**Hand-over after the visit to a shaft and roller shop**

They turn and grind steel shafts in batches and check every part at the machine. Micrometers are slow, and two operators get two answers. They want a snap meter: a hand-held, C-shaped comparator gauge that is set to a master and then shows how far each part differs from it. They own the dial indicators, so we supply the gauge without one.

What they need:

- Any diameter from 50 to 75 mm. Once set, it must stay set through a batch.
- Reading of parts up to 0.5 mm either side of the master.
- Readings on the same master that repeat within 0.003 mm over a shift. The shop drifts by 5 °C.
- Use by one person, who holds it in one hand and opens it with that thumb. The thumb force is to be 10 N at most, and the faces must open at least 0.8 mm wider than the master.
- 5 to 10 N on the part at master size, with the indicator fitted.
- The operator must land on the true diameter without feeling for it.
- Their indicators have the standard 8 mm stem (ISO 463), 20 mm long. The contact point stands 30 mm below the case. They swap indicators between gauges, so this must be quick.
- No more than 1.2 kg without the indicator.
- Without the indicator it must lie in their case insert: 300 x 130 x 35 mm.
- Coolant splashes it all day. The works must keep moving freely, and their own fitter must be able to get at them.
- The range must be readable on the gauge, as several sizes will hang side by side.

We expect to sell 1,500 a year of this size. It sits in the upper middle of the market: buyers pay for repeatability, but they will compare prices.

The designer's answer:

**What 0.003 mm asks of the layout**

The gauge compares, so an error that is the same for master and part drops out. What remains is anything that changes between two readings: tilt of the faces, play in the path to the indicator, temperature and force.

I put everything that measures on one line: a locked spindle in the left jaw, the part, a sprung anvil in the right jaw, and the indicator behind it. An indicator standing across the frame would save most of the 33 mm that its holder adds to the length. It would need a transfer lever, though, and that lever's pivot play would go into every reading. In line, the gauge is 270.8 mm long and the case allows 300, so I keep the straight path.

The master should push the anvil 1 mm back, which leaves room to read 0.5 mm either way. The free gap therefore runs from 74 down to 49 mm. With 1 mm spare at each end, the spindle travels 27 mm.

**The frame**

Aluminium would be light. But over 75 mm and 5 °C it grows 75 x 5 x (23 - 11.5) x 10⁻⁶ = 0.0043 mm more than a steel shaft, which is over the whole allowance. Cast iron differs by about 0.0004 mm. What counts for the reading, though, is all the iron between the ring's seat and the holder: 186.5 x 5 x 1 x 10⁻⁶ = 0.0009 mm. A steel plate 16 mm thick with this outline, about 13,000 mm², would weigh 1.6 kg before any cavity is cut. So the frame is a sand casting, hollowed from both sides to a 4 mm web. It parts in the middle plane, has 1.5° of draft, and carries 2 mm of stock on the ends and under the cover.

For stiffness I take a pessimistic half ring of 75 mm radius with a section of only 4 x 36 mm. At 10 N it opens by π x 10 x 75³ / (2 x 110,000 x 15,600) = 0.004 mm. Master and part see nearly the same force, so almost all of that cancels.

The throat is 47 mm deep. A 75 mm shaft reaches 37.5 mm below the axis, and the work stop and its fillet need most of the rest.

**Setting without turning the face**

A spindle that turns like a micrometer's is simpler. But a face 0.001 mm out of square changes its parallelism by twice that in half a turn. A plain sliding spindle cannot be pushed by hand to a few microns. So the spindle slides on a key, and a 24 mm ring, captive in an 8 mm slot, drives its M11 x 1 thread. One turn is 75 mm at the rim for 1 mm of travel. A bowed plate spring takes out the ring's end play.

The clamp cap screws onto the spindle's tail and against the frame's end. It pulls the ring against the other side of a 6 mm lug, like a jam nut. Finger torque of 0.5 N·m gives roughly 500 / (0.2 x 11) = 230 N, against a 10 N load.

Spindle and anvil are tool steel O1, hardened, ground, and lapped each to its own honed 10.8 mm bore with 0.002 to 0.004 mm of play. The anvil's bore is 47.5 mm long, so its face tilts by at most 0.004 / 47.5 x 10.8 = 0.0009 mm. The spindle's 44.5 mm gives 0.001 mm. At small sizes most of the plain shank has left the bore, so the thread's crests are ground to the same diameter and guide it there. Brazed carbide tips take the wear.

**Force, thumb and the way back**

The measuring spring has 12 coils of 0.7 mm wire on a mean diameter of 6.5 mm: 81,500 x 0.7⁴ / (8 x 6.5³ x 12) = 0.74 N/mm. At master size it is 8.5 mm compressed and gives 6.3 N. I estimate another 1 N from the anvil's bellows and 1 to 1.5 N from the indicator, so nearly 9 N in all.

Pulling the anvil back directly would put that whole force on the fingers, at the place where the indicator sits. Instead a button on the right end pushes a lever with arms of 19.5 and 10 mm. The anvil retracts 2.0 mm for 4.0 mm of thumb travel. The lever stands in a notch of the anvil and stays out of the measuring path, because a part that holds the anvil back leaves it hanging free. The button's clip against its guide tube is also the anvil's forward stop.

**Finding the diameter**

A stop under the part puts its centre on the axis. It slides from 39.5 to 25 mm below the axis. As the size changes, the part's lowest point wanders 12.5 mm sideways, so the stop's head is 14 mm across with a 13 mm flat.

**The customer's indicator**

The holder has an 8 H7 bore, slit into four fingers. A collar with a thumb screw closes them, so no tool is needed. The anvil's hard tail ends 25.8 mm inside the mouth, within the indicator's 30 mm reach. The collar snaps over a lip and cannot get lost. Holder and collar are 42CrMo4, as both must spring.

**Coolant**

Sliding seals would add friction to the measuring force, so moulded silicone bellows, in an oil-proof fluorosilicone grade, cover the anvil and the button. O-rings seal the holder and the cover against the frame. The holder's four slits would still let coolant in, so they are filled with a fluorosilicone sealant. It has to be soft, because each slit narrows from 0.8 to about 0.5 mm as the collar snaps on. It starts 2.8 mm beyond the anvil's tail, even with the anvil fully back. The cover snaps in and lifts off with a blade, which gives the fitter access to lever and button.

**Making 1,500 a year**

At this number stamping dies don't pay. Lever, plate spring, cover disc and range plate are laser cut. The plate's lettering is laser engraved through its paint. Ring, cap, holder, button, guide tube, screws, work stop and cover rim are turned, and the collar is milled. The bellows are compression moulded and the measuring spring is coiled. Both frame bores are honed on one mandrel. Carbide tips, O-rings, the sealant, the E-clip and the M3 set screw are bought.

**Order of assembly**

Tips are brazed and ground, and the shanks lapped. The guide tube is pressed in. Ring and plate spring go into the slot, and the spindle enters from the throat. With its tip it is 85.5 mm long and has 88.5 mm between the jaws, so it must go in before the anvil. Key and cap follow, then anvil and key, button bellows, button and clip, lever and pivot screw, measuring spring, holder with its slits already filled, collar and thumb screw. The faces are then lapped as a pair. Anvil bellows, cover, range plate and work stop come last.

**Check against the brief**

- Range 50 to 75 mm, and staying set: met, 27 mm of travel, lockable anywhere with about 230 N.
- Reading 0.5 mm either way: met; the anvil has 1 mm forward and 1.5 mm back from master size.
- Repeat within 0.003 mm: not met yet. Tilt and temperature leave little spare: they take 0.0009 + 0.001 + 0.0009 = 0.0028 mm, before the indicator's own scatter. A hand that warms the frame by 1 °C adds 186.5 x 10.5 x 10⁻⁶ = 0.002 mm, which breaks the limit. The frame needs an insulating grip and the guides less play; neither is in the model yet.
- Opening 0.8 mm beyond the master: met, 1.0 mm at every size.
- One-handed use, with a thumb force of 10 N: to be tested; I expect (7.0 + 2 + 1.5) x 10 / 19.5 = 5.4 N with the anvil fully back, plus friction and the button's bellows.
- 5 to 10 N on the part: to be tested; nearly 9 N expected.
- True diameter: met from 52 to 75 mm. To be tested at 50 mm, where the shaft rests right at the edge of the stop's flat. The stop should move 0.25 mm towards the anvil.
- Indicator: met, 8 H7, 22 mm deep, clamped by hand.
- 1.2 kg: to be weighed; I estimate about 1.0 kg.
- Case: met, 270.8 x 116.5 x 29 mm with cap and thumb screw tightened.
- Coolant: to be tested. The holder's slits are filled, but the spindle has no seal. The test must show whether the sealant keeps coolant out of the holder, and whether grease alone keeps the spindle free. If not, the spindle and the ring's slot need seals.
- Access: met, by the snap-in cover for lever and button. With anvil bellows, lever, cap and both keys off, anvil and then spindle come out through the throat.
- Range marking: met. The range plate reads "50–75 mm" in figures 6.3 mm high, bare aluminium on black.
- Price: not costed.

I accept some trade-offs. The cap locks the spindle only lengthways, so the indicator is zeroed after locking, and the cap must be backed off before the spindle can advance. The button has no return spring of its own and relies on the measuring spring.

design.py (build123d, millimetres) builds the pieces and their assembly, and ends with product, the parts list, where each made piece names the folder of its shop programs. Its other words: bodies: what moves as one, the first standing still; joins: how the copies of a body hold; joints: a tree, each at 0 in the pose drawn; after: joints that move first; holds_by: the pair that keeps a setting, or hand, or load; stops: copies that meet at the end of a range; couples: gears, screws, belts and cables; followers: pushed along until they touch; springs: their two ends; order: each copy with the way it comes from, and how far; show: about six seconds of the product at work; stands: false if it is held, hung or bolted down; comes_out: pulls right out; yearly: how many are made in a year; spec: the ratings, loads, sizes and flows of such a product; tolerances: datums, sizes and fits that matter, by piece. Part 1 of 2:

FILE: design.py
"""Snap meter, 50 to 75 mm, for a separate dial indicator with an 8 mm stem."""
from functools import cache
from math import atan, cos, degrees, radians, sin, tan

from build123d import *


# Frame: x along the measuring axis from the middle of the throat, y up from that axis, z to the front
THICK, WEB, WEB_Z = 16, 4, -0.25  # the web's rear face lies at WEB_Z
DRAFT, EDGE_R, LIP_R, CORNER_R, STOCK = 1.5, 1.2, 0.8, 2, 2
BARREL_D = 17
JAW = 92.5 / 2
LEFT, RIGHT = -JAW - 44.5, JAW + 55.5
THROAT, DEPTH, BACK_R, HEEL_R = 47, 104.5, 116, 32
THROAT_AT, BACK_AT = (0, JAW - THROAT), (0, BACK_R - DEPTH)
SLANT, KNEE_Y, STEP_X, GRIP_Y = 44, -20.5, -73.5, -53
BEVEL_W, BEVEL_ANGLE = 4, 20  # along the knee; its angle
RECESS_TOP, RECESS_R, RECESS_DRAFT, RECESS_FILLET = -27.5, 3, 10, 1.8
THROAT_RIM, BACK_RIM, COVER_RIM, GRIP_W = 5.5, 4, 4, 23.5
REAR_RIM, REAR_TOP = 4, -9
FLUTE_X, FLUTE_FIRST, FLUTE_PITCH, FLUTE_W, FLUTE_DEPTH, FLUTE_DRAFT = -70, 5, 4.5, 3.2, 1.1, 35
LUG, SLOT_W, SLOT_DEPTH = 6, 8, 14.5
SLOT_X = LEFT + LUG
NOSE_CAST_D, NOSE_D, NOSE_L = 15.9, 15, 4
BEAD_X, BEAD_D, BEAD_R, BEAD_HALF = JAW - 2, 13.4, 2, 1.6  # a round groove, milled in the nose, seats the anvil bellows
PLATE_AT, PLATE_W, PLATE_H, PLATE_R = (-60.5, -11), 19.5, 17, 2
PLATE_T, PLATE_SINK, PLATE_GAP = 0.61, 0.5, 0.2
LETTER_GRID, LETTER_DEPTH = 0.9, 0.1  # the lettering's strokes are one step of its grid wide
DATUM_AT, DATUM_D, DATUM_L = (PLATE_AT[0], -13), 5, 4.5  # under the plate; with the cover's seat it locates the frame for boring

# Spindle side
BORE, LAPPED, PLAY = 10.8, 0.002, 0.02  # spindle and anvil are matched and lapped to their own bores, to 0.002 to 0.004 of play
GAP, TRAVEL = 75, 27  # a part of 50 holds the anvil in the middle of its stroke at 26
TIP_D, TIP_L = 10.8, 3.5
SPIGOT_D, SPIGOT_L, SOCKET_L = 4, 2, 2.5
SPINDLE_X = -JAW + 1  # the seat of its tip
SPINDLE_L, RELIEF_D, RELIEF_W = 82, 9.6, 2
FEED_D, FEED_PITCH = 11, 1  # M11 x 1, its hard crests ground with the plain part so that the bore guides them
KEY_X, KEY_HEAD_D, KEY_HEAD_H, KEY_DOME = LEFT + LUG / 2, 4.2, 1.4, 0.5
KEY_SEAT, KEY_SEAT_D, KEY_NECK_L = 8, 4.4, 0.8  # both keys are tightened on a spot face this far from the axis
KEY_W, KEY_FLOOR, DOG_D, DOG_ROOT, DOG_END = 2.4, 3.4, 2.3, 5.5, 3.8  # keyways and the keys' points, from the axis
SPINDLE_WAY = KEY_X - SPINDLE_X - TRAVEL, KEY_X - SPINDLE_X + 1  # its rear end stops the advance; its front end stays clear of the key
RING_D, RING_W = 24, 7.7
RING_BOSS_D, RING_BOSS_H, RING_RECESS_D, RING_RECESS = 15, 0.5, 17.5, 1.1
PLAIN_L = SPINDLE_X - SLOT_X - RING_W + RING_RECESS  # fully open, its shoulder meets the ring, which bears the cap's pull
LEAF_D, LEAF_BORE, LEAF_T = 17, 12, 0.3
LEAF_BOW = SLOT_W - RING_W + RING_RECESS - LEAF_T
LEAF_R = (LEAF_D / 2) ** 2 / (2 * LEAF_BOW) + LEAF_BOW / 2
CAP_D, CAP_L, CAP_NECK_D, CAP_NECK_L, CAP_DOME, CAP_R = 16, 45, 14.5, 2.5, 1.5, 1
CAP_THREAD_L, CAP_ROOM_D, CAP_ROOM_L, CAP_DRILLED = 15, 11.5, 39.5, 41

# Anvil side
ANVIL_X = SPINDLE_X + GAP + 2 * TIP_L  # the seat of its tip
STROKE, OVERTRAVEL = 2, 2.5  # a large part pushes the anvil back until it meets the holder
ANVIL_L, TAIL_D, TAIL_L = 53.5, 5, 19  # the tail ends 26 inside the holder, in reach of a compact indicator
CUFF_AT, CUFF_D, CUFF_W = 0.8, 9.8, 1.3  # groove for the bellows
NOTCH_W, NOTCH_FLOOR, NOTCH_R = 9, 0.4, 0.8
ANVIL_KEY_X = 70
ANVIL_WAY = ANVIL_KEY_X - ANVIL_X - OVERTRAVEL - 1, ANVIL_KEY_X - ANVIL_X + 1
HOLDER_D, HOLDER_L, FLANGE_D, FLANGE_L, FLATS, FLATS_L = 11.9, 33.3, 17.5, 6, 15, 2.5  # flats for a thin spanner
HOLDER_M, HOLDER_PITCH, HOLDER_IN = 12, 1, RIGHT - ANVIL_X - ANVIL_L - OVERTRAVEL
HOLDER_TAPPED, HOLDER_DRILLED = HOLDER_IN + 1.5 * HOLDER_PITCH, HOLDER_IN + 3 * HOLDER_PITCH
GLAND_IN, GLAND_OUT, GLAND_W = 10.6, 13, 2.15  # for an O-ring 10.5 x 1.5
STEM_D, STEM_L = 8, 22  # 8 H7 for the standard dial indicator stem (ISO 463)
STEM_PILOT_D, STEM_PILOT_L, TAIL_HOLE = 7.8, 26, 5.5
SLIT_W, SLIT_L = 0.8, 20.5
COIL_D, COIL_WIRE, COIL_L, COIL_ROOM = 7.2, 0.7, 16, 7.5
COIL_TURNS, COIL_FREE = 12, 23.5  # 0.74 N a mm: 6.3 N in the middle of the stroke, and 1 N more from the bellows
COIL_X = ANVIL_X + ANVIL_L
COIL_SEAT = COIL_X + COIL_L - RIGHT
COLLAR_Z, COLLAR_D, COLLAR_W, COLLAR_DROP = 21.5, 14, 10, 13
COLLAR_X = RIGHT + COLLAR_Z
COLLAR_BORE, COLLAR_SLIT = 11.5, 1  # on an empty holder the ears meet while the fingers are still elastic
WAIST_D, WAIST_Z, LAND_Z = 10.8, COLLAR_Z - 0.5, COLLAR_Z + COLLAR_W / 2  # the collar bears only near the fingers' ends
LIP_Z, LIP_LEAD = COLLAR_Z + COLLAR_W + 0.1, 1.2  # the collar snaps over the sleeve's end, and stays captive between this lip and the waist's shoulder
THUMB_M, THUMB_PITCH, THUMB_D, THUMB_L = 4, 0.7, 14.5, COLLAR_D
THUMB_H, THUMB_NECK_D, THUMB_NECK_L, THUMB_THREAD_L, THUMB_HOLE = 6, 7, 4, 11, 4.5

# Cover and release
COVER_AT, COVER_D, DISC_D = (70, -33.5), 58, 54
COVER_SEAT, RIM_H, DISC_T, RIM_BORE = THICK / 2 + 0.5, 2.5, 0.91, 46
SEAT_D, SEAT_L, SEAT_PLAY, CAVITY_D = 52, 4.6, 0.1, 51.5
DISC_SEAT_D, DISC_SEAT_Z, SEAT_BORED = DISC_D + 0.5, RIM_H - DISC_T - 0.2, SEAT_L + 0.3
SEAL_D, SEAL_Z, SEAL_W = 49.3, -2.25, 2.5  # the rim's groove for an O-ring 49 x 2
CATCH_TOP, CATCH_END, CATCH_ANGLE = 1.1, 3.4, 14  # the O-ring springs out into this undercut, whose slope draws the cover down
CATCH_D = SEAT_D + 2 * (CATCH_END - CATCH_TOP) * tan(radians(CATCH_ANGLE))
PRY_D, PRY_H = 55.6, 0.6  # a gap under the rim's edge, where a blade lifts the cover off
SEAT_LEAD, GLAND_LEAD, LEAD_ANGLE = 0.9, 0.5, 30  # lead-ins for the O-rings
SHELF_Z, SHELF_Y, FLOOR_Z, CAVITY_R = -1.5, -22, -4.5, 7
WINDOW_AT, WINDOW_D, WINDOW_W = (76, -16), 25, 4  # from the cavity into the anvil's bore
PIVOT_AT, PIVOT_D, PIVOT_PLAY, PIVOT_HEAD_D, PIVOT_HEAD_H = (77, -13.5), 6, 0.06, 7.5, 2
PIVOT_M, PIVOT_PITCH, PIVOT_THREAD_L, PIVOT_NECK_D, PIVOT_NECK_L = 4, 0.7, 5.5, 3, 1.3
LEVER_T, HUB_D, NECK_W, TOE_D, HEEL_D = 2.66, 10, 3, 4.5, 6
TOE, HEEL = (-STROKE / 2, 10), (8, -19.5)  # centres of the lever's round ends, from its pivot
SWING = 2 * atan(-TOE[0] / TOE[1])
PUSH = round(HEEL[0] * (1 - cos(SWING)) - HEEL[1] * sin(SWING), 2)
NOTCH_Z = PIVOT_AT[0] + TOE[0] + TOE_D / 2 - ANVIL_X  # the anvil's face that the lever draws back
BUTTON_X = PIVOT_AT[0] + HEEL[0] + HEEL_D / 2
BUTTON_D, BUTTON_H, BUTTON_OUT = 9.6, 2.6, 14.6
BUTTON_L = RIGHT + BUTTON_OUT - BUTTON_X
GUIDE_D, PLUNGER_D = 4, 3.94
CLIP_D, CLIP_T, CLIP_W = 3.2, 0.6, 0.65  # groove for an E-clip DIN 6799 3.2
TUBE_D, TUBE_TIGHT, TUBE_IN, TUBE_NOSE_D = 6.5, 0.02, 10, 5.4
TUBE_PILOT_D, TUBE_GRIP = 6, 6  # only the part in the frame's wall is tight
CLIP_Z = RIGHT - TUBE_IN - BUTTON_X
BOOT_SEAT_D, BOOT_SEAT_L = 8.4, 1.5  # on tube and button
BOOT_L = BUTTON_OUT - BUTTON_H
TUBE_OUT = BOOT_L - BOOT_SEAT_L - PUSH
BOOT_D, BOOT_FOLD, BOOT_FOLDS, BOOT_WALL = 10, 1.3, 4, 0.65  # folds deep enough to close by the button's stroke
STRETCH = 0.6  # of the bellows' cuffs on their seats

# Work stop
STOP_X, STOP_Y, STOP_D, STOP_H, STOP_FILLET = 2.75, -39.5, 14, 4.5, 2
STOP_BORE, STOP_PLAY, STOP_L, STOP_FLAT = 5, 0.1, 32, 1.9
STOP_HOLE_Y = STOP_Y - STOP_L - 0.5
STOP_RISE = -25 - STOP_Y  # up to a part of 50 mm
BOSS_W, BOSS_END, BOSS_TOP, STOP_SCREW_Y = 9.4, -75, THICK / 2 - 1, -54
SMALL_M, SMALL_PITCH = 3, 0.5  # thread of the keys and the stop screw
FLAT_TOP, FLAT_L = STOP_SCREW_Y - STOP_Y + SMALL_M / 2, STOP_RISE + SMALL_M  # a flat whose ends stop the stem
SLOT, COIN_SLOT = 0.8, 1.6  # width and depth in the screws' heads
BREAK = 0.3

UP = (Align.CENTER, Align.CENTER, Align.MIN)
DOWN = (Align.CENTER, Align.CENTER, Align.MAX)


def rod(d, z0, z1, mode=Mode.ADD, on=Plane.XY):
    """A cylinder on the plane's normal."""
    with Locations(on.offset(min(z0, z1))):
        Cylinder(d / 2, abs(z1 - z0), align=UP, mode=mode)


def bore(d, z0, z1, on=Plane.XY, point=False):
    """A hole from z0 to z1, which may end in the drill's point."""
    rod(d, z0, z1, Mode.SUBTRACT, on)
    if point:
        with Locations(on.offset(z1).location * Rot(0 if z1 > z0 else 180, 0, 0)):
            Cone(d / 2, 0, d / 2 * tan(radians(20)), align=UP, mode=Mode.SUBTRACT)


def lead_in(d, z, depth, on):
    """A taper at the mouth of an O-ring's gland."""
    with Locations(on.offset(z)):
        Cone(d / 2, d / 2 + depth * tan(radians(LEAD_ANGLE)), depth, align=DOWN, mode=Mode.SUBTRACT)


def domed(points, rise):
    """The half section through the points (r, z), closed to the axis by a crown on the last one."""
    r, z = points[-1]
    with BuildLine() as line:
        Polyline((0, z + rise), *points)
        TangentArc((0, z + rise), (r, z), tangent=(1, 0))
    make_face(line.edges())


def rims(part, *places):
    """The circular edges at the places (diameter, z)."""
    circles = part.edges().filter_by(GeomType.CIRCLE)
    return [e for e in circles for d, z in places if abs(2 * e.radius - d) + abs(e.arc_center.Z - z) < 1e-4]


def slot(width, top, depth):
    """A screwdriver's slot."""
    with Locations((0, 0, top)):
        Box(20, width, depth, align=DOWN, mode=Mode.SUBTRACT)


def keyway(z0, z1):
    """A keyway along the top of a shaft, between the centres of its round ends."""
    with BuildSketch(Plane.YZ.offset(KEY_FLOOR)) as way:
        with Locations((0, (z0 + z1) / 2)):
            SlotCenterToCenter(abs(z1 - z0), KEY_W, rotation=90)
    extrude(way.sketch, BORE, mode=Mode.SUBTRACT)


def grip_line(inset, x):
    """The point at x on a line that runs inside the frame's slanted back."""
    return x, GRIP_Y + inset / cos(radians(SLANT)) - (x - STEP_X) * tan(radians(SLANT))


def across(y=0):
    """A plane of the frame whose normal runs along the measuring axis."""
    return Plane((0, y, 0), z_dir=(1, 0, 0))


def upright(x):
    """A plane of the frame whose normal points up."""
    return Plane((x, 0, 0), z_dir=(0, 1, 0))


def recess(floor, top, grip, throat):
    """What is hollowed out of the front down to floor, inside rims of those widths."""
    with BuildPart(mode=Mode.PRIVATE) as hollow:
        with BuildSketch(Plane.XY.offset(THICK / 2)) as plan:
            Polygon(grip_line(grip, LEFT), grip_line(grip, JAW), (RIGHT, -DEPTH), (RIGHT, COVER_AT[1]), COVER_AT, (0, 0), (LEFT, 0), align=None)
            with Locations((FLUTE_X, top)):
                Rectangle(2 * DEPTH, 2 * DEPTH, align=(Align.MIN, Align.MAX), mode=Mode.INTERSECT)
            with Locations(BACK_AT):
                Circle(BACK_R - BACK_RIM, mode=Mode.INTERSECT)
            with Locations(THROAT_AT):
                Circle(JAW + throat, mode=Mode.SUBTRACT)
            with Locations(COVER_AT):
                Circle(COVER_D / 2 + COVER_RIM, mode=Mode.SUBTRACT)
            fillet(plan.vertices(), RECESS_R)
        extrude(amount=floor - THICK / 2)
        draft(hollow.faces().sort_by(Axis.Z)[1:-1], Plane.XY.offset(THICK / 2), -RECESS_DRAFT)
        fillet(hollow.edges().group_by(Axis.Z)[0], RECESS_FILLET)
    return hollow.part


@cache
def make_casting():
    """The frame as poured, parted at z = 0, with stock on both ends and under the cover."""
    top, slope = BARREL_D / 2 + 3, tan(radians(SLANT))
    with BuildSketch() as outline:
        Polygon((LEFT - STOCK, top), (LEFT - STOCK, KNEE_Y + STOCK * slope), (STEP_X, KNEE_Y - (STEP_X - LEFT) * slope),
                grip_line(0, STEP_X), grip_line(0, 0), (RIGHT, -2 * DEPTH), (RIGHT, top), align=None)
        with Locations(BACK_AT):
            Circle(BACK_R, mode=Mode.INTERSECT)
        with Locations(THROAT_AT):
            Circle(JAW, mode=Mode.SUBTRACT)
            Rectangle(2 * JAW, JAW, align=(Align.CENTER, Align.MIN), mode=Mode.SUBTRACT)
        fillet(outline.vertices().filter_by_position(Axis.Y, -DEPTH, KNEE_Y).sort_by(Axis.X)[-1], HEEL_R)
        pad = COVER_AT[1] - BOOT_D / 2
        Polygon((RIGHT - STOCK, pad - 2 * STOCK), (RIGHT + STOCK, pad), (RIGHT + STOCK, top), (RIGHT - STOCK, top), align=None)
        fillet(outline.vertices().filter_by(lambda v: v.X < 0 or v.Y > pad - 2 * STOCK), CORNER_R)
    with BuildPart() as flutes:
        with BuildSketch(Plane.XY.offset(THICK / 2)):
            for inset in (FLUTE_FIRST + k * FLUTE_PITCH for k in range(3)):
                low, high = inset - FLUTE_W / 2, inset + FLUTE_W / 2
                Polygon(grip_line(high, FLUTE_X), grip_line(low, FLUTE_X), grip_line(low, 10), grip_line(high, 10), align=None)
        extrude(amount=-FLUTE_DEPTH, taper=FLUTE_DRAFT)
        fillet(flutes.edges().group_by(Axis.Z)[0].filter_by(lambda e: e.length > GRIP_W), EDGE_R)
    with BuildPart() as bevel:
        with BuildSketch(Plane((LEFT, KNEE_Y + BEVEL_W / cos(radians(SLANT)), THICK / 2))):
            run = STEP_X - LEFT
            Polygon((-run, run * slope), (-run, -2 * run), (run, -2 * run), (run, -run * slope), align=None)
        extrude(amount=-BEVEL_W / 2, taper=90 - BEVEL_ANGLE)
    with BuildSketch(Plane.YZ) as barrel:
        Circle(BARREL_D / 2)
        Rectangle(2 * DEPTH, BARREL_D, align=(Align.MAX, Align.CENTER))
    with BuildPart() as boss:
        with BuildSketch(Plane.XZ.offset(THROAT + 2)):
            with Locations((STOP_X, 0)):
                SlotOverall(2 * BOSS_TOP, BOSS_W, rotation=90)
        extrude(amount=-BOSS_END - THROAT - 2)
        fillet(boss.edges().group_by(Axis.Y)[0], BOSS_W / 2 - 0.3)
        with Locations((STOP_X, -THROAT - 2, WEB_Z)):
            Box(2 * BOSS_W, -BOSS_END - THROAT + 2, WEB, align=(Align.CENTER, Align.MAX, Align.MIN))
        fillet([e for e in boss.edges(Select.NEW) if e.center().Y < -THROAT - 3], CORNER_R)
    with BuildPart() as casting:
        extrude(outline.sketch, THICK / 2)
        draft(casting.faces().sort_by(Axis.Z)[1:-1], Plane.XY, DRAFT)
        fillet(casting.edges().group_by(Axis.Z)[-1], EDGE_R)
        extrude(barrel.sketch, 2 * RIGHT, both=True, mode=Mode.INTERSECT)
        add(bevel.part, mode=Mode.SUBTRACT)
        mirror(about=Plane.XY)
        add(recess(WEB_Z + WEB, RECESS_TOP, GRIP_W, THROAT_RIM), mode=Mode.SUBTRACT)
        mirror(recess(-WEB_Z, REAR_TOP, REAR_RIM, REAR_RIM), Plane.XY, mode=Mode.SUBTRACT)
        flanks = casting.faces().filter_by(Plane.XY).sort_by(Axis.Z)
        fillet([edge for side in (flanks[0], flanks[-1]) for edge in side.inner_wires()[0].edges()], LIP_R)
        add(flutes.part, mode=Mode.SUBTRACT)
        add(boss.part)
        rod(NOSE_CAST_D, JAW - NOSE_L, JAW + 1, on=across())
        with Locations((*COVER_AT, THICK / 2 - 1)):
            Cone(COVER_D / 2 + 0.1, COVER_D / 2 - 0.1, COVER_SEAT + STOCK - THICK / 2 + 1, align=UP)
    return casting.part


def make_frame():
    cover = Plane((*COVER_AT, 0))
    with BuildPart() as frame:
        add(make_casting())
        split(bisect_by=Plane.YZ.offset(LEFT))
        split(bisect_by=Plane.YZ.offset(RIGHT), keep=Keep.BOTTOM)
        split(bisect_by=Plane.XY.offset(COVER_SEAT), keep=Keep.BOTTOM)
        # Cavity: the lever lies on a shelf, and reaches the anvil through a window
        bore(SEAT_D, COVER_SEAT, COVER_SEAT - SEAT_BORED, cover)
        lead_in(SEAT_D, COVER_SEAT, SEAT_LEAD, cover)
        with Locations(cover.offset(COVER_SEAT - CATCH_END)):
            Cone(CATCH_D / 2, SEAT_D / 2, CATCH_END - CATCH_TOP, align=UP, mode=Mode.SUBTRACT)
        bore(CAVITY_D, COVER_SEAT, SHELF_Z, cover)
        with BuildSketch(cover.offset(FLOOR_Z)) as well:
            Circle(CAVITY_D / 2)
            with Locations((0, SHELF_Y - COVER_AT[1])):
                Rectangle(COVER_D, COVER_D, align=(Align.CENTER, Align.MIN), mode=Mode.SUBTRACT)
            fillet(well.vertices().group_by(Axis.Y)[-1], CAVITY_R)
        extrude(amount=SHELF_Z - FLOOR_Z, mode=Mode.SUBTRACT)
        bore(WINDOW_D, SHELF_Z, SHELF_Z + WINDOW_W, Plane((*WINDOW_AT, 0)))
        bore(PIVOT_M, SHELF_Z, -THICK, Plane((*PIVOT_AT, 0)))
        bore(TUBE_D, RIGHT, COVER_AT[0], across(COVER_AT[1]))
        # The measuring axis
        bore(BARREL_D, JAW - NOSE_L, BEAD_X, across())
        rod(NOSE_D, JAW - NOSE_L, BEAD_X, on=across())
        bore(BORE, LEFT, RIGHT, across())
        bore(HOLDER_M, RIGHT, RIGHT - HOLDER_TAPPED, across())
        bore(HOLDER_M - HOLDER_PITCH, RIGHT, RIGHT - HOLDER_DRILLED, across())
        bore(GLAND_OUT, RIGHT, RIGHT - GLAND_W, across())
        lead_in(GLAND_OUT, RIGHT, GLAND_LEAD, across())
        with Locations(across().offset(BEAD_X)):
            Torus(BEAD_D / 2 + BEAD_R, BEAD_R - 0.02, mode=Mode.SUBTRACT)
        bore(2 * BEAD_R, -THICK, THICK, Plane((BEAD_X, -BEAD_D / 2 - BEAD_R - 0.02, 0)))  # the cutter's way past the throat
        with Locations((SLOT_X, -SLOT_DEPTH)):
            Box(SLOT_W, RING_D + 2, 2 * THICK, align=(Align.MIN, Align.MIN, Align.CENTER), mode=Mode.SUBTRACT)
        for x in (KEY_X, ANVIL_KEY_X):
            bore(SMALL_M, 0, THICK, upright(x))
            bore(KEY_SEAT_D, KEY_SEAT, THICK, upright(x))
        # Work stop and range plate
        bore(STOP_BORE, STOP_Y, STOP_HOLE_Y, upright(STOP_X), point=True)
        bore(SMALL_M, 0, THICK, Plane((STOP_X, STOP_SCREW_Y, 0)))
        with BuildSketch(Plane((*PLATE_AT, THICK / 2))):
            RectangleRounded(PLATE_W + 2 * PLATE_GAP, PLATE_H + 2 * PLATE_GAP, PLATE_R + PLATE_GAP)
        extrude(amount=-PLATE_SINK, mode=Mode.SUBTRACT)
        bore(DATUM_D, THICK / 2, THICK / 2 - PLATE_SINK - DATUM_L, Plane((*DATUM_AT, 0)), point=True)
    return frame.part


def make_spindle():
    with BuildPart() as spindle:
        rod(BORE - LAPPED, -PLAIN_L, 0)
        rod(RELIEF_D, -PLAIN_L - RELIEF_W, -PLAIN_L)
        rod(BORE - LAPPED, -SPINDLE_L, -PLAIN_L - RELIEF_W)
        chamfer(spindle.edges().sort_by(Axis.Z)[0], 0.7)
        chamfer(spindle.edges().sort_by(Axis.Z)[-1], 0.2)
        bore(SPIGOT_D, 0, -SOCKET_L, point=True)
        keyway(*SPINDLE_WAY)
    return spindle.part


def make_tip():
    with BuildPart() as tip:
        rod(TIP_D, 0, TIP_L)
        chamfer(tip.edges().sort_by(Axis.Z)[-1], 0.2)
        rod(SPIGOT_D - 0.1, -SPIGOT_L, 0)
    return tip.part


def make_feed_ring():
    with BuildPart() as ring:
        rod(RING_D, RING_BOSS_H, RING_W)  # with a fine knurl
        chamfer(ring.edges().filter_by(GeomType.CIRCLE), 0.7)
        rod(RING_BOSS_D, 0, RING_BOSS_H)
        bore(RING_RECESS_D, RING_W, RING_W - RING_RECESS)
        bore(FEED_D, 0, RING_W)
    return ring.part

def make_plate_spring():
    """A bowed washer: its crown lies at z = 0, and its edges bear in the ring's recess."""
    with BuildPart() as leaf:
        with BuildSketch(Plane.XZ):
            with Locations((0, -LEAF_R - LEAF_T)):
                Circle(LEAF_R + LEAF_T)
                Circle(LEAF_R, mode=Mode.SUBTRACT)
        extrude(amount=LEAF_D, both=True)
        rod(LEAF_D, -SLOT_W, 1, Mode.INTERSECT)
        bore(LEAF_BORE, -SLOT_W, 1)
    return leaf.part


def make_key():
    """A slotted dog-point screw, with the face that it is tightened on at z = 0."""
    root, end = DOG_ROOT - KEY_SEAT, DOG_END - KEY_SEAT
    with BuildPart() as key:
        with BuildSketch(Plane.XZ):
            domed([(0, 0), (KEY_HEAD_D / 2, 0), (KEY_HEAD_D / 2, KEY_HEAD_H - KEY_DOME)], KEY_DOME)
        revolve(axis=Axis.Z)
        rod(DOG_D, end, 0)
        rod(SMALL_M, root, -KEY_NECK_L)
        chamfer(rims(key, (SMALL_M, root), (DOG_D, end)), 0.2)
        slot(SLOT, KEY_HEAD_H, SLOT)
    return key.part


def make_clamp_cap():
    step, end = (CAP_D - CAP_NECK_D) / 2, CAP_DOME - CAP_L
    with BuildPart() as cap:
        with BuildSketch(Plane.XZ) as half:  # with a fine straight knurl
            domed([(0, 0), (CAP_NECK_D / 2, 0), (CAP_NECK_D / 2, -CAP_NECK_L), (CAP_D / 2, -CAP_NECK_L - step), (CAP_D / 2, end)], -CAP_DOME)
            fillet(half.vertices().sort_by(Axis.Y)[1], CAP_R)
        revolve(axis=Axis.Z)
        chamfer(rims(cap, (CAP_NECK_D, 0)), BREAK)
        bore(FEED_D, 0, -CAP_THREAD_L)
        bore(CAP_ROOM_D, -CAP_THREAD_L, -CAP_ROOM_L)
        bore(FEED_D - FEED_PITCH, 0, -CAP_DRILLED, point=True)
    return cap.part


def make_anvil():
    with BuildPart() as anvil:
        rod(BORE - LAPPED, 0, CUFF_AT)
        rod(CUFF_D, CUFF_AT, CUFF_AT + CUFF_W)
        rod(BORE - LAPPED, CUFF_AT + CUFF_W, ANVIL_L)
        rod(TAIL_D, ANVIL_L, ANVIL_L + TAIL_L)  # the indicator's tip rests on its end
        chamfer(rims(anvil, (BORE - LAPPED, ANVIL_L), (TAIL_D, ANVIL_L + TAIL_L)), 0.5)
        chamfer(rims(anvil, (BORE - LAPPED, 0)), 0.2)
        bore(SPIGOT_D, 0, SOCKET_L, point=True)
        keyway(*ANVIL_WAY)
        with BuildSketch(Plane.XZ):
            with Locations((-NOTCH_FLOOR, NOTCH_Z)):
                RectangleRounded(BORE, NOTCH_W, NOTCH_R, align=Align.MAX)
        extrude(amount=BORE, both=True, mode=Mode.SUBTRACT)
    return anvil.part


def bellows(outside, inside):
    """A rubber wall between two lines of (diameter, z)."""
    with BuildPart() as boot:
        with BuildSketch(Plane.XZ):
            Polygon(*[(d / 2, z) for d, z in outside + inside[::-1]], align=None)
        revolve(axis=Axis.Z)
    return boot.part


def make_anvil_bellows():
    mid, cuff, bead = BEAD_X - ANVIL_X - CUFF_AT, CUFF_D - STRETCH, BEAD_D - STRETCH
    end = mid + BEAD_HALF
    return bellows([(11.8, 0), (11.8, 1.2), (13.1, 1.9), (16.4, 2.6), (16.4, 3.3), (15.9, 3.8), (17.2, 4.5), (17.2, 5.2), (16.6, 5.9), (17, mid), (17, end - 0.4), (16.4, end)],
                   [(cuff, 0), (cuff, CUFF_W), (10.9, CUFF_W), (12.5, 2.4), (15.2, 3), (14.7, 3.8), (15.8, 4.6), (NOSE_D, mid - BEAD_HALF), (bead + 0.6, mid - 1),
                    (bead, mid - 0.3), (bead, mid + 0.3), (bead + 0.6, mid + 1), (NOSE_D, end)])


def make_button_bellows():
    pitch, cuff = (BOOT_L - 2 * BOOT_SEAT_L) / BOOT_FOLDS, BOOT_SEAT_D - STRETCH
    folds = [(BOOT_D - 2 * BOOT_FOLD * (k % 2), BOOT_SEAT_L + k * pitch / 2) for k in range(2 * BOOT_FOLDS + 1)]
    return bellows([(BOOT_D, 0), *folds, (BOOT_D, BOOT_L)],
                   [(cuff, 0), (cuff, BOOT_SEAT_L), *[(d - 2 * BOOT_WALL, z) for d, z in folds], (cuff, BOOT_L - BOOT_SEAT_L), (cuff, BOOT_L)])


def make_measuring_spring():
    with BuildPart() as coil:
        rod(COIL_D, 0, COIL_L)
        bore(COIL_D - 2 * COIL_WIRE, 0, COIL_L)
    return coil.part


def make_indicator_holder():
    with BuildPart() as holder:
        rod(HOLDER_M, -HOLDER_IN, -GLAND_W)
        rod(GLAND_IN, -GLAND_W, 0)
        rod(FLANGE_D, 0, FLANGE_L)
        rod(HOLDER_D, FLANGE_L, WAIST_Z)
        rod(WAIST_D, WAIST_Z, LAND_Z)
        rod(COLLAR_BORE - PLAY, LAND_Z, LIP_Z)
        rod(HOLDER_D, LIP_Z, HOLDER_L - LIP_LEAD)
        with Locations((0, 0, HOLDER_L)):
            Cone(HOLDER_D / 2, COLLAR_BORE / 2 - BREAK, LIP_LEAD, align=DOWN)
        chamfer(rims(holder, (HOLDER_M, -HOLDER_IN)), 0.7)
        chamfer(rims(holder, (FLANGE_D, FLANGE_L)), 0.5)
        bore(STEM_D, HOLDER_L, HOLDER_L - STEM_L)
        bore(STEM_PILOT_D, HOLDER_L, HOLDER_L - STEM_PILOT_L, point=True)
        bore(TAIL_HOLE, -HOLDER_IN, HOLDER_L)
        bore(COIL_ROOM, -HOLDER_IN, COIL_SEAT)
        chamfer(rims(holder, (STEM_D, HOLDER_L)), BREAK)
        with Locations((FLATS / 2 + 2, 0), (-FLATS / 2 - 2, 0)):
            Box(4, FLANGE_D, FLATS_L, align=UP, mode=Mode.SUBTRACT)
        with PolarLocations(0, 2, angular_range=180):
            slot(SLIT_W, HOLDER_L, SLIT_L)
    return holder.part


def make_slit_seal():
    """Sealant, cured in one of the holder's slits and kept short of the chamfer at the mouth."""
    with BuildPart() as seal:
        with Locations((STEM_D / 2, 0, HOLDER_L - SLIT_L)):
            Box((WAIST_D - STEM_D) / 2, SLIT_W, SLIT_L - BREAK, align=(Align.MIN, Align.CENTER, Align.MIN))
    return seal.part


def make_clamp_collar():
    screw = Plane((-COLLAR_DROP, 0, COLLAR_W / 2), z_dir=(0, 1, 0))
    with BuildPart() as collar:
        with BuildSketch():
            Circle(COLLAR_D / 2)
            Rectangle(COLLAR_DROP, COLLAR_D, align=(Align.MAX, Align.CENTER))
        extrude(amount=COLLAR_W)
        rod(COLLAR_W, -COLLAR_D / 2, COLLAR_D / 2, on=screw)
        bore(COLLAR_BORE, 0, COLLAR_W)
        Box(2 * COLLAR_DROP, COLLAR_SLIT, COLLAR_W, align=(Align.MAX, Align.CENTER, Align.MIN), mode=Mode.SUBTRACT)
        bore(THUMB_M, 0, COLLAR_D, screw)
        bore(THUMB_HOLE, 0, -COLLAR_D, screw)
    return collar.part


def make_thumb_screw():
    top, end = THUMB_NECK_L + THUMB_H, -THUMB_L
    with BuildPart() as screw:
        rod(THUMB_D, THUMB_NECK_L, top)  # with a fine knurl
        chamfer(screw.edges().filter_by(GeomType.CIRCLE), 0.5)
        rod(THUMB_NECK_D, 0, THUMB_NECK_L)
        rod(THUMB_M, end, 0)
        chamfer(rims(screw, (THUMB_M, end)), 0.5)
        slot(COIN_SLOT, top, COIN_SLOT)
    return screw.part


def make_lever():
    with BuildPart() as lever:
        with BuildSketch() as outline:
            Circle(HUB_D / 2)
            with Locations(HEEL):
                Circle(HEEL_D / 2)
            with Locations(TOE):
                Circle(TOE_D / 2)
            SlotCenterPoint((TOE[0] / 2, TOE[1] / 2), TOE, NECK_W)
            SlotCenterPoint((HEEL[0] / 2, HEEL[1] / 2), HEEL, HEEL_D - 1)
            fillet(outline.vertices(), 1.5)
            Circle(PIVOT_D / 2, mode=Mode.SUBTRACT)
        extrude(amount=LEVER_T)
    return lever.part


def make_pivot_screw():
    shoulder = -2 * SHELF_Z
    with BuildPart() as screw:
        rod(PIVOT_HEAD_D, shoulder, shoulder + PIVOT_HEAD_H)
        rod(PIVOT_D - PIVOT_PLAY, 0, shoulder)
        rod(PIVOT_NECK_D, -PIVOT_NECK_L, 0)
        rod(PIVOT_M, -PIVOT_THREAD_L, -PIVOT_NECK_L)
        chamfer(rims(screw, (PIVOT_HEAD_D, shoulder + PIVOT_HEAD_H), (PIVOT_M, -PIVOT_THREAD_L)), 0.4)
        slot(SLOT, shoulder + PIVOT_HEAD_H, SLOT)
    return screw.part


def make_button():
    head = BUTTON_L - BUTTON_H
    with BuildPart() as button:
        rod(PLUNGER_D, 0, CLIP_Z - CLIP_W)
        rod(CLIP_D, 0, CLIP_Z)
        rod(PLUNGER_D, CLIP_Z, head)
        rod(BOOT_SEAT_D, head - BOOT_SEAT_L, head)
        rod(BUTTON_D, head, BUTTON_L)
        fillet(rims(button, (BUTTON_D, BUTTON_L)), 1.2)
        chamfer(rims(button, (PLUNGER_D, 0), (BOOT_SEAT_D, head - BOOT_SEAT_L)), BREAK)
    return button.part


def make_guide_tube():
    with BuildPart() as tube:
        rod(TUBE_PILOT_D, -TUBE_IN, -TUBE_GRIP)
        with Locations((0, 0, -TUBE_GRIP)):
            Cone(TUBE_PILOT_D / 2, (TUBE_D + TUBE_TIGHT) / 2, 1, align=DOWN)
        rod(TUBE_D + TUBE_TIGHT, -TUBE_GRIP, 0)  # a plain land goes in first, then a straight knurl
        rod(BOOT_SEAT_D, 0, BOOT_SEAT_L)
        rod(TUBE_NOSE_D, BOOT_SEAT_L, TUBE_OUT)
        chamfer(rims(tube, (TUBE_PILOT_D, -TUBE_IN), (BOOT_SEAT_D, BOOT_SEAT_L)), BREAK)
        bore(GUIDE_D, -TUBE_IN, TUBE_OUT)
    return tube.part


def make_clip():
    """DIN 6799 3.2."""
    with BuildPart() as clip:
        rod(7, 0, CLIP_T)
        bore(CLIP_D, 0, CLIP_T)
        Box(4, 2.7, CLIP_T, align=(Align.MIN, Align.CENTER, Align.MIN), mode=Mode.SUBTRACT)
    return clip.part


def make_cover_rim():
    with BuildPart() as rim:
        rod(COVER_D, PRY_H, RIM_H)
        fillet(rim.edges().sort_by(Axis.Z)[-1], 1.3)
        rod(PRY_D, 0, PRY_H)
        rod(SEAT_D - SEAT_PLAY, -SEAT_L, 0)
        bore(SEAT_D, SEAL_Z - SEAL_W / 2, SEAL_Z + SEAL_W / 2)
        rod(SEAL_D, -SEAT_L, 0)
        chamfer(rim.edges().sort_by(Axis.Z)[0], BREAK)
        bore(DISC_SEAT_D, RIM_H, DISC_SEAT_Z)
        bore(RIM_BORE, RIM_H, -SEAT_L)
    return rim.part


def make_cover_disc():
    with BuildPart() as disc:
        rod(DISC_D, 0, DISC_T)
    return disc.part


def figure(x, y, *points, mode=Mode.ADD):
    """The outline of a figure or letter, whose lower left corner lies at (x, y) on the lettering's grid."""
    Polygon(*[((x + right) * LETTER_GRID, (y + up) * LETTER_GRID) for right, up in points], align=None, mode=mode)


def make_range_plate():
    with BuildPart() as plate:
        with BuildSketch():
            RectangleRounded(PLATE_W, PLATE_H, PLATE_R)
        extrude(amount=PLATE_T)
        with BuildSketch(Plane.XY.offset(PLATE_T)):  # 50-75, and mm below it
            for x in (-9, 6):
                figure(x, -0.5, (0, 0), (3, 0), (3, 4), (1, 4), (1, 6), (3, 6), (3, 7), (0, 7), (0, 3), (2, 3), (2, 1), (0, 1))
            figure(-5, -0.5, (0, 0), (3, 0), (3, 7), (0, 7))
            figure(-5, -0.5, (1, 1), (2, 1), (2, 6), (1, 6), mode=Mode.SUBTRACT)
            figure(-1, -0.5, (0, 3), (2, 3), (2, 4), (0, 4))
            figure(2, -0.5, (2, 0), (3, 0), (3, 7), (0, 7), (0, 6), (2, 6))
            for x in (-5.5, 0.5):
                figure(x, -6.5, (0, 0), (1, 0), (1, 3), (2, 3), (2, 0), (3, 0), (3, 3), (4, 3), (4, 0), (5, 0), (5, 4), (0, 4))
        extrude(amount=-LETTER_DEPTH, mode=Mode.SUBTRACT)
    return plate.part


def make_work_stop():
    stem = STOP_BORE - STOP_PLAY
    with BuildPart() as stop:
        rod(STOP_D, -STOP_H, 0)
        rod(stem, -STOP_L, 0)
        fillet(rims(stop, (stem, -STOP_H)), STOP_FILLET)
        chamfer(rims(stop, (STOP_D, 0), (STOP_D, -STOP_H), (stem, -STOP_L)), 0.5)
        with Locations((STOP_FLAT, 0, FLAT_TOP)):
            Box(stem, stem, FLAT_L, align=(Align.MIN, Align.CENTER, Align.MAX), mode=Mode.SUBTRACT)
    return stop.part


def make_stop_screw():
    """ISO 4026 M3 x 5."""
    with BuildPart() as screw:
        rod(SMALL_M, -5, 0)
        chamfer(screw.edges().sort_by(Axis.Z)[0], 0.35)
        with BuildSketch():
            RegularPolygon(1.5 / 2, 6, major_radius=False)
        extrude(amount=-2, mode=Mode.SUBTRACT)
    return screw.part


def make_o_ring(d, cord):
    with BuildPart() as ring:
        Torus((d + cord) / 2, cord / 2)
    return ring.part


def at(x, y=0, z=0):
    """A point of the frame in the product's coordinates, whose z counts up from the frame's lowest point."""
    return [x, -z, DEPTH + y]


def facing(x, y, z):
    """The place of a piece whose z points to the front."""
    return Pos(*at(x, y, z)) * Rot(90, 0, 0)


def lying(x, y=0):
    """The place of a piece whose z points along the measuring axis, and its x up."""
    return Plane(at(x, y), x_dir=(0, 0, 1), z_dir=(1, 0, 0)).location


THUMB_AT = at(COLLAR_X + COLLAR_W / 2, -COLLAR_DROP, -COLLAR_D / 2)

if __name__ == "__main__":
    tip, key, slit_seal = make_tip(), make_key(), make_slit_seal()
    assembly = Compound(children=[
        facing(0, 0, 0) * make_frame(),  # Frame-1
        lying(SPINDLE_X) * make_spindle(),  # Spindle-1
        lying(SPINDLE_X) * tip,  # Carbide tip-1
        lying(SLOT_X) * make_feed_ring(),  # Feed ring-1
        lying(SLOT_X + SLOT_W) * make_plate_spring(),  # Plate spring-1
        Pos(*at(KEY_X, KEY_SEAT)) * key,  # Key screw-1
        lying(LEFT) * make_clamp_cap(),  # Clamp cap-1
        lying(ANVIL_X) * make_anvil(),  # Anvil-1
        lying(ANVIL_X) * Rot(180, 0, 0) * tip,  # Carbide tip-2
        Pos(*at(ANVIL_KEY_X, KEY_SEAT)) * key,  # Anvil key-1
        lying(ANVIL_X + CUFF_AT) * make_anvil_bellows(),  # Anvil bellows-1
        lying(COIL_X) * make_measuring_spring(),  # Measuring spring-1
        lying(RIGHT) * make_indicator_holder(),  # Indicator holder-1
        lying(RIGHT) * slit_seal,  # Slit seal-1
        lying(RIGHT) * Rot(0, 0, 90) * slit_seal,  # Slit seal-2
        lying(RIGHT) * Rot(0, 0, 180) * slit_seal,  # Slit seal-3
        lying(RIGHT) * Rot(0, 0, 270) * slit_seal,  # Slit seal-4
        lying(RIGHT - GLAND_W / 2) * make_o_ring(10.5, 1.5),  # Holder seal-1
        lying(COLLAR_X) * make_clamp_collar(),  # Clamp collar-1
        Pos(*THUMB_AT) * Rot(-90, 0, 0) * make_thumb_screw(),  # Thumb screw-1
        facing(*PIVOT_AT, -LEVER_T / 2) * make_lever(),  # Lever-1
        facing(*PIVOT_AT, SHELF_Z) * make_pivot_screw(),  # Pivot screw-1
        lying(BUTTON_X, COVER_AT[1]) * make_button(),  # Button-1
        lying(RIGHT, COVER_AT[1]) * make_guide_tube(),  # Guide tube-1
        lying(RIGHT - TUBE_IN - CLIP_T, COVER_AT[1]) * Rot(0, 0, -90) * make_clip(),  # Button clip-1
        lying(RIGHT, COVER_AT[1]) * make_button_bellows(),  # Button bellows-1
        facing(*COVER_AT, COVER_SEAT) * make_cover_rim(),  # Cover rim-1
        facing(*COVER_AT, COVER_SEAT + SEAL_Z) * make_o_ring(49, 2),  # Cover seal-1
        facing(*COVER_AT, COVER_SEAT + DISC_SEAT_Z) * make_cover_disc(),  # Cover disc-1
        facing(*PLATE_AT, THICK / 2 - PLATE_SINK) * make_range_plate(),  # Range plate-1
        Pos(*at(STOP_X, STOP_Y)) * Rot(0, 0, -90) * make_work_stop(),  # Work stop-1
        facing(STOP_X, STOP_SCREW_Y, STOP_FLAT + 5) * make_stop_screw(),  # Stop screw-1
    ])

X, Y, Z, BACKWARD, FRONT = [1, 0, 0], [0, 1, 0], [0, 0, 1], [-1, 0, 0], [0, -1, 0]
TURNS = 360 * TRAVEL / FEED_PITCH
STEEL, TOOL_STEEL = "free-cutting steel 11SMnPb30", "tool steel O1"
TOUGH_STEEL = "alloy steel 42CrMo4"  # as sold, tempered to about 30 HRC
BOOT_RUBBER = "silicone"  # oil-proof fluorosilicone (FVMQ) of 50 Shore A, since NBR does not fill walls so thin


def made(folder, material, finish, **more):
    return {"folder": folder, "material": material, "finish": finish, **more}


def thread(male, d, pitch, start, end):
    """A thread between two points, or two heights on the piece's axis."""
    start, end = ([0, 0, p] if isinstance(p, (int, float)) else list(p) for p in (start, end))
    return {"male": male, "d": d, "pitch": pitch, "from": start, "to": end}


def fit(d, z, size, **more):
    """A toleranced diameter on the piece's axis, which is met at that height between any slits."""
    return {"at": [d / 2 * cos(radians(45)), d / 2 * sin(radians(45)), z], "size": size, **more}


KEY_THREAD = [thread(True, SMALL_M, SMALL_PITCH, DOG_ROOT - KEY_SEAT, -KEY_NECK_L)]
SLIT_SEALS = [f"Slit seal-{k}" for k in range(1, 5)]

product = {
    "name": "Snap meter 50-75 mm",
    "yearly": 1500,
    "stands": False,

    "pieces": {
        "Frame": made("frame", "cast iron", "#c6c9cc paint", threads=[
            thread(False, HOLDER_M, HOLDER_PITCH, (RIGHT - GLAND_W, 0, 0), (RIGHT - HOLDER_TAPPED, 0, 0)),
            thread(False, PIVOT_M, PIVOT_PITCH, (*PIVOT_AT, SHELF_Z), (*PIVOT_AT, -THICK / 2))]),
        "Spindle": made("spindle", TOOL_STEEL, "polished steel", threads=[thread(True, FEED_D, FEED_PITCH, -SPINDLE_L, -PLAIN_L - RELIEF_W)]),
        "Carbide tip": {"bought": "tungsten carbide measuring tip 10.8 x 3.5, brazing grade", "material": "tungsten carbide", "finish": "polished steel", "grams": 5},
        "Feed ring": made("feed_ring", STEEL, "satin chrome", threads=[thread(False, FEED_D, FEED_PITCH, 0, RING_W - RING_RECESS)]),
        "Plate spring": made("plate_spring", "spring steel", "blackened steel", flexible=True),
        "Key screw": made("key_screw", TOUGH_STEEL, "blackened steel", threads=KEY_THREAD),
        "Clamp cap": made("clamp_cap", STEEL, "satin chrome", threads=[thread(False, FEED_D, FEED_PITCH, 0, -CAP_THREAD_L)]),
        "Anvil": made("anvil", TOOL_STEEL, "polished steel"),
        "Anvil key": made("key_screw", TOUGH_STEEL, "zinc steel", threads=KEY_THREAD),
        "Anvil bellows": made("anvil_bellows", BOOT_RUBBER, "black rubber"),
        "Measuring spring": made("measuring_spring", "spring steel", "steel"),
        "Indicator holder": made("indicator_holder", TOUGH_STEEL, "nickel", threads=[thread(True, HOLDER_M, HOLDER_PITCH, -HOLDER_IN, -GLAND_W)]),
        "Slit seal": {"bought": "soft fluorosilicone sealant, oil-proof", "material": BOOT_RUBBER, "finish": "black rubber", "grams": 0.03},
        "Holder seal": {"bought": "ORING 10.5x1.5"},
        "Clamp collar": made("clamp_collar", TOUGH_STEEL, "nickel", threads=[
            thread(False, THUMB_M, THUMB_PITCH, (-COLLAR_DROP, COLLAR_SLIT / 2, COLLAR_W / 2), (-COLLAR_DROP, COLLAR_D / 2, COLLAR_W / 2))]),
        "Thumb screw": made("thumb_screw", STEEL, "nickel", threads=[thread(True, THUMB_M, THUMB_PITCH, -THUMB_L, THUMB_THREAD_L - THUMB_L)]),
        "Lever": made("lever", "steel C45", "blackened steel"),
        "Pivot screw": made("pivot_screw", STEEL, "blackened steel", threads=[thread(True, PIVOT_M, PIVOT_PITCH, -PIVOT_THREAD_L, -PIVOT_NECK_L)]),
        "Button": made("button", STEEL, "satin chrome"),
        "Guide tube": made("guide_tube", "brass C360", "brass"),
        "Button clip": {"bought": "DIN6799 3.2"},
        "Button bellows": made("button_bellows", BOOT_RUBBER, "black rubber"),
        "Cover rim": made("cover_rim", "aluminium 6061-T6", "aluminium"),
        "Cover seal": {"bought": "ORING 49x2"},
        "Cover disc": made("cover_disc", "aluminium 5052-H32", "#bfc6d0 paint"),
        "Range plate": made("range_plate", "aluminium 5052-H32", "black paint"),
        "Work stop": made("work_stop", STEEL, "blackened steel"),
        "Stop screw": {"bought": "ISO4026 M3x5", "finish": "blackened steel"},
    },

    "bodies": {
        "frame": ["Frame-1"],  # also collar and thumb screw, which turn by hand when an indicator is fitted
        "spindle": ["Spindle-1", "Carbide tip-1"],
        "ring": ["Feed ring-1"],
        "cap": ["Clamp cap-1"],
        "anvil": ["Anvil-1", "Carbide tip-2"],
        "lever": ["Lever-1"],
        "button": ["Button-1", "Button clip-1"],
        "stop": ["Work stop-1"],
        "stop screw": ["Stop screw-1"],
    },
    "joins": [
        # Silver brazed on the ground seats by a small torch, with the shank in a water-cooled chill that keeps its guide hard
        ["Carbide tip-1", "Spindle-1", "solder"],
        ["Carbide tip-2", "Anvil-1", "solder"],
        # These two are screwed in with thread lock, which also seals their threads
        ["Pivot screw-1", "Frame-1", "glue"],
        ["Indicator holder-1", "Frame-1", "glue"],
        *([seal, "Indicator holder-1", "glue"] for seal in SLIT_SEALS),  # the sealant bonds as it cures
        ["Guide tube-1", "Frame-1", "press"],  # with a sealant on its plain land
        ["Button clip-1", "Button-1", "snap"],
        ["Cover seal-1", "Frame-1", "snap"],
        ["Cover disc-1", "Cover rim-1", "glue"],
        ["Range plate-1", "Frame-1", "glue"],
        ["Clamp collar-1", "Indicator holder-1", "clamp"],  # and through its fingers the indicator, which is sold separately
        ["Clamp collar-1", "Indicator holder-1", "snap"],
    ],
    "joints": [
        {"name": "feed", "type": "hinge", "on": "frame", "moves": "ring", "at": at(SLOT_X), "axis": BACKWARD, "range": [0, TURNS],
         "after": {"lock": TURNS}, "holds_by": ["Plate spring-1", "Feed ring-1"]},  # the cap backs off only as far as the spindle advances
        {"name": "spindle", "type": "slide", "on": "frame", "moves": "spindle", "at": at(-JAW), "axis": X, "range": [0, TRAVEL],
         "holds_by": ["Clamp cap-1", "Frame-1"]},
        {"name": "lock", "type": "screw", "on": "spindle", "moves": "cap", "at": at(LEFT), "axis": BACKWARD, "pitch": FEED_PITCH,
         "range": [0, 360 * (LEFT - SPINDLE_X + SPINDLE_L + 0.5) / FEED_PITCH], "comes_out": True},
        {"name": "button", "type": "slide", "on": "frame", "moves": "button", "at": at(RIGHT, COVER_AT[1]), "axis": BACKWARD, "range": [0, PUSH]},
        {"name": "lever", "type": "hinge", "on": "frame", "moves": "lever", "at": at(*PIVOT_AT), "axis": Y, "range": [0, degrees(SWING) * OVERTRAVEL / STROKE]},
        {"name": "anvil", "type": "slide", "on": "frame", "moves": "anvil", "at": at(JAW), "axis": X, "range": [0, OVERTRAVEL]},
        {"name": "stop", "type": "slide", "on": "frame", "moves": "stop", "at": at(STOP_X, -THROAT), "axis": Z, "range": [0, STOP_RISE],
         "after": {"stop screw": 90}, "holds_by": ["Stop screw-1", "Work stop-1"]},
        {"name": "stop screw", "type": "screw", "on": "frame", "moves": "stop screw", "at": at(STOP_X, STOP_SCREW_Y), "axis": FRONT,
         "pitch": SMALL_PITCH, "range": [0, 360 * (BOSS_TOP - STOP_FLAT + 0.4) / SMALL_PITCH], "comes_out": True},
    ],
    "couples": [{"follows": "spindle", "drive": "feed", "ratio": FEED_PITCH / 360, "between": ["Spindle-1", "Feed ring-1"]}],
    "followers": [
        {"joint": "lever", "between": ["Lever-1", "Button-1"], "toward": -1},  # it hangs free while a part holds the anvil back
        {"joint": "anvil", "between": ["Anvil-1", "Lever-1"], "toward": -1},
    ],
    "stops": [
        {"joint": "button", "at": 0, "between": ["Button clip-1", "Guide tube-1"]},
        {"joint": "button", "at": PUSH, "between": ["Button-1", "Guide tube-1"]},
        {"joint": "spindle", "at": 0, "between": ["Spindle-1", "Feed ring-1"]},
        {"joint": "spindle", "at": TRAVEL, "between": ["Spindle-1", "Key screw-1"]},
        {"joint": "lock", "at": 0, "between": ["Clamp cap-1", "Frame-1"]},  # it meets the frame and locks at any setting
        {"joint": "anvil", "at": OVERTRAVEL, "between": ["Anvil-1", "Indicator holder-1"]},
        {"joint": "stop", "at": 0, "between": ["Work stop-1", "Stop screw-1"]},
        {"joint": "stop", "at": STOP_RISE, "between": ["Work stop-1", "Stop screw-1"]},
    ],
    "springs": [
        {"copy": "Measuring spring-1", "from": ["anvil", at(COIL_X)], "to": ["frame", at(COIL_X + COIL_L)]},
        # The bellows are seals without preload, whose cuffs grip their seats and never slide
        {"copy": "Anvil bellows-1", "from": ["anvil", at(ANVIL_X + CUFF_AT)], "to": ["frame", at(BEAD_X + BEAD_HALF)]},
        {"copy": "Button bellows-1", "from": ["frame", at(RIGHT, COVER_AT[1])], "to": ["button", at(RIGHT + BOOT_L, COVER_AT[1])]},
    ],
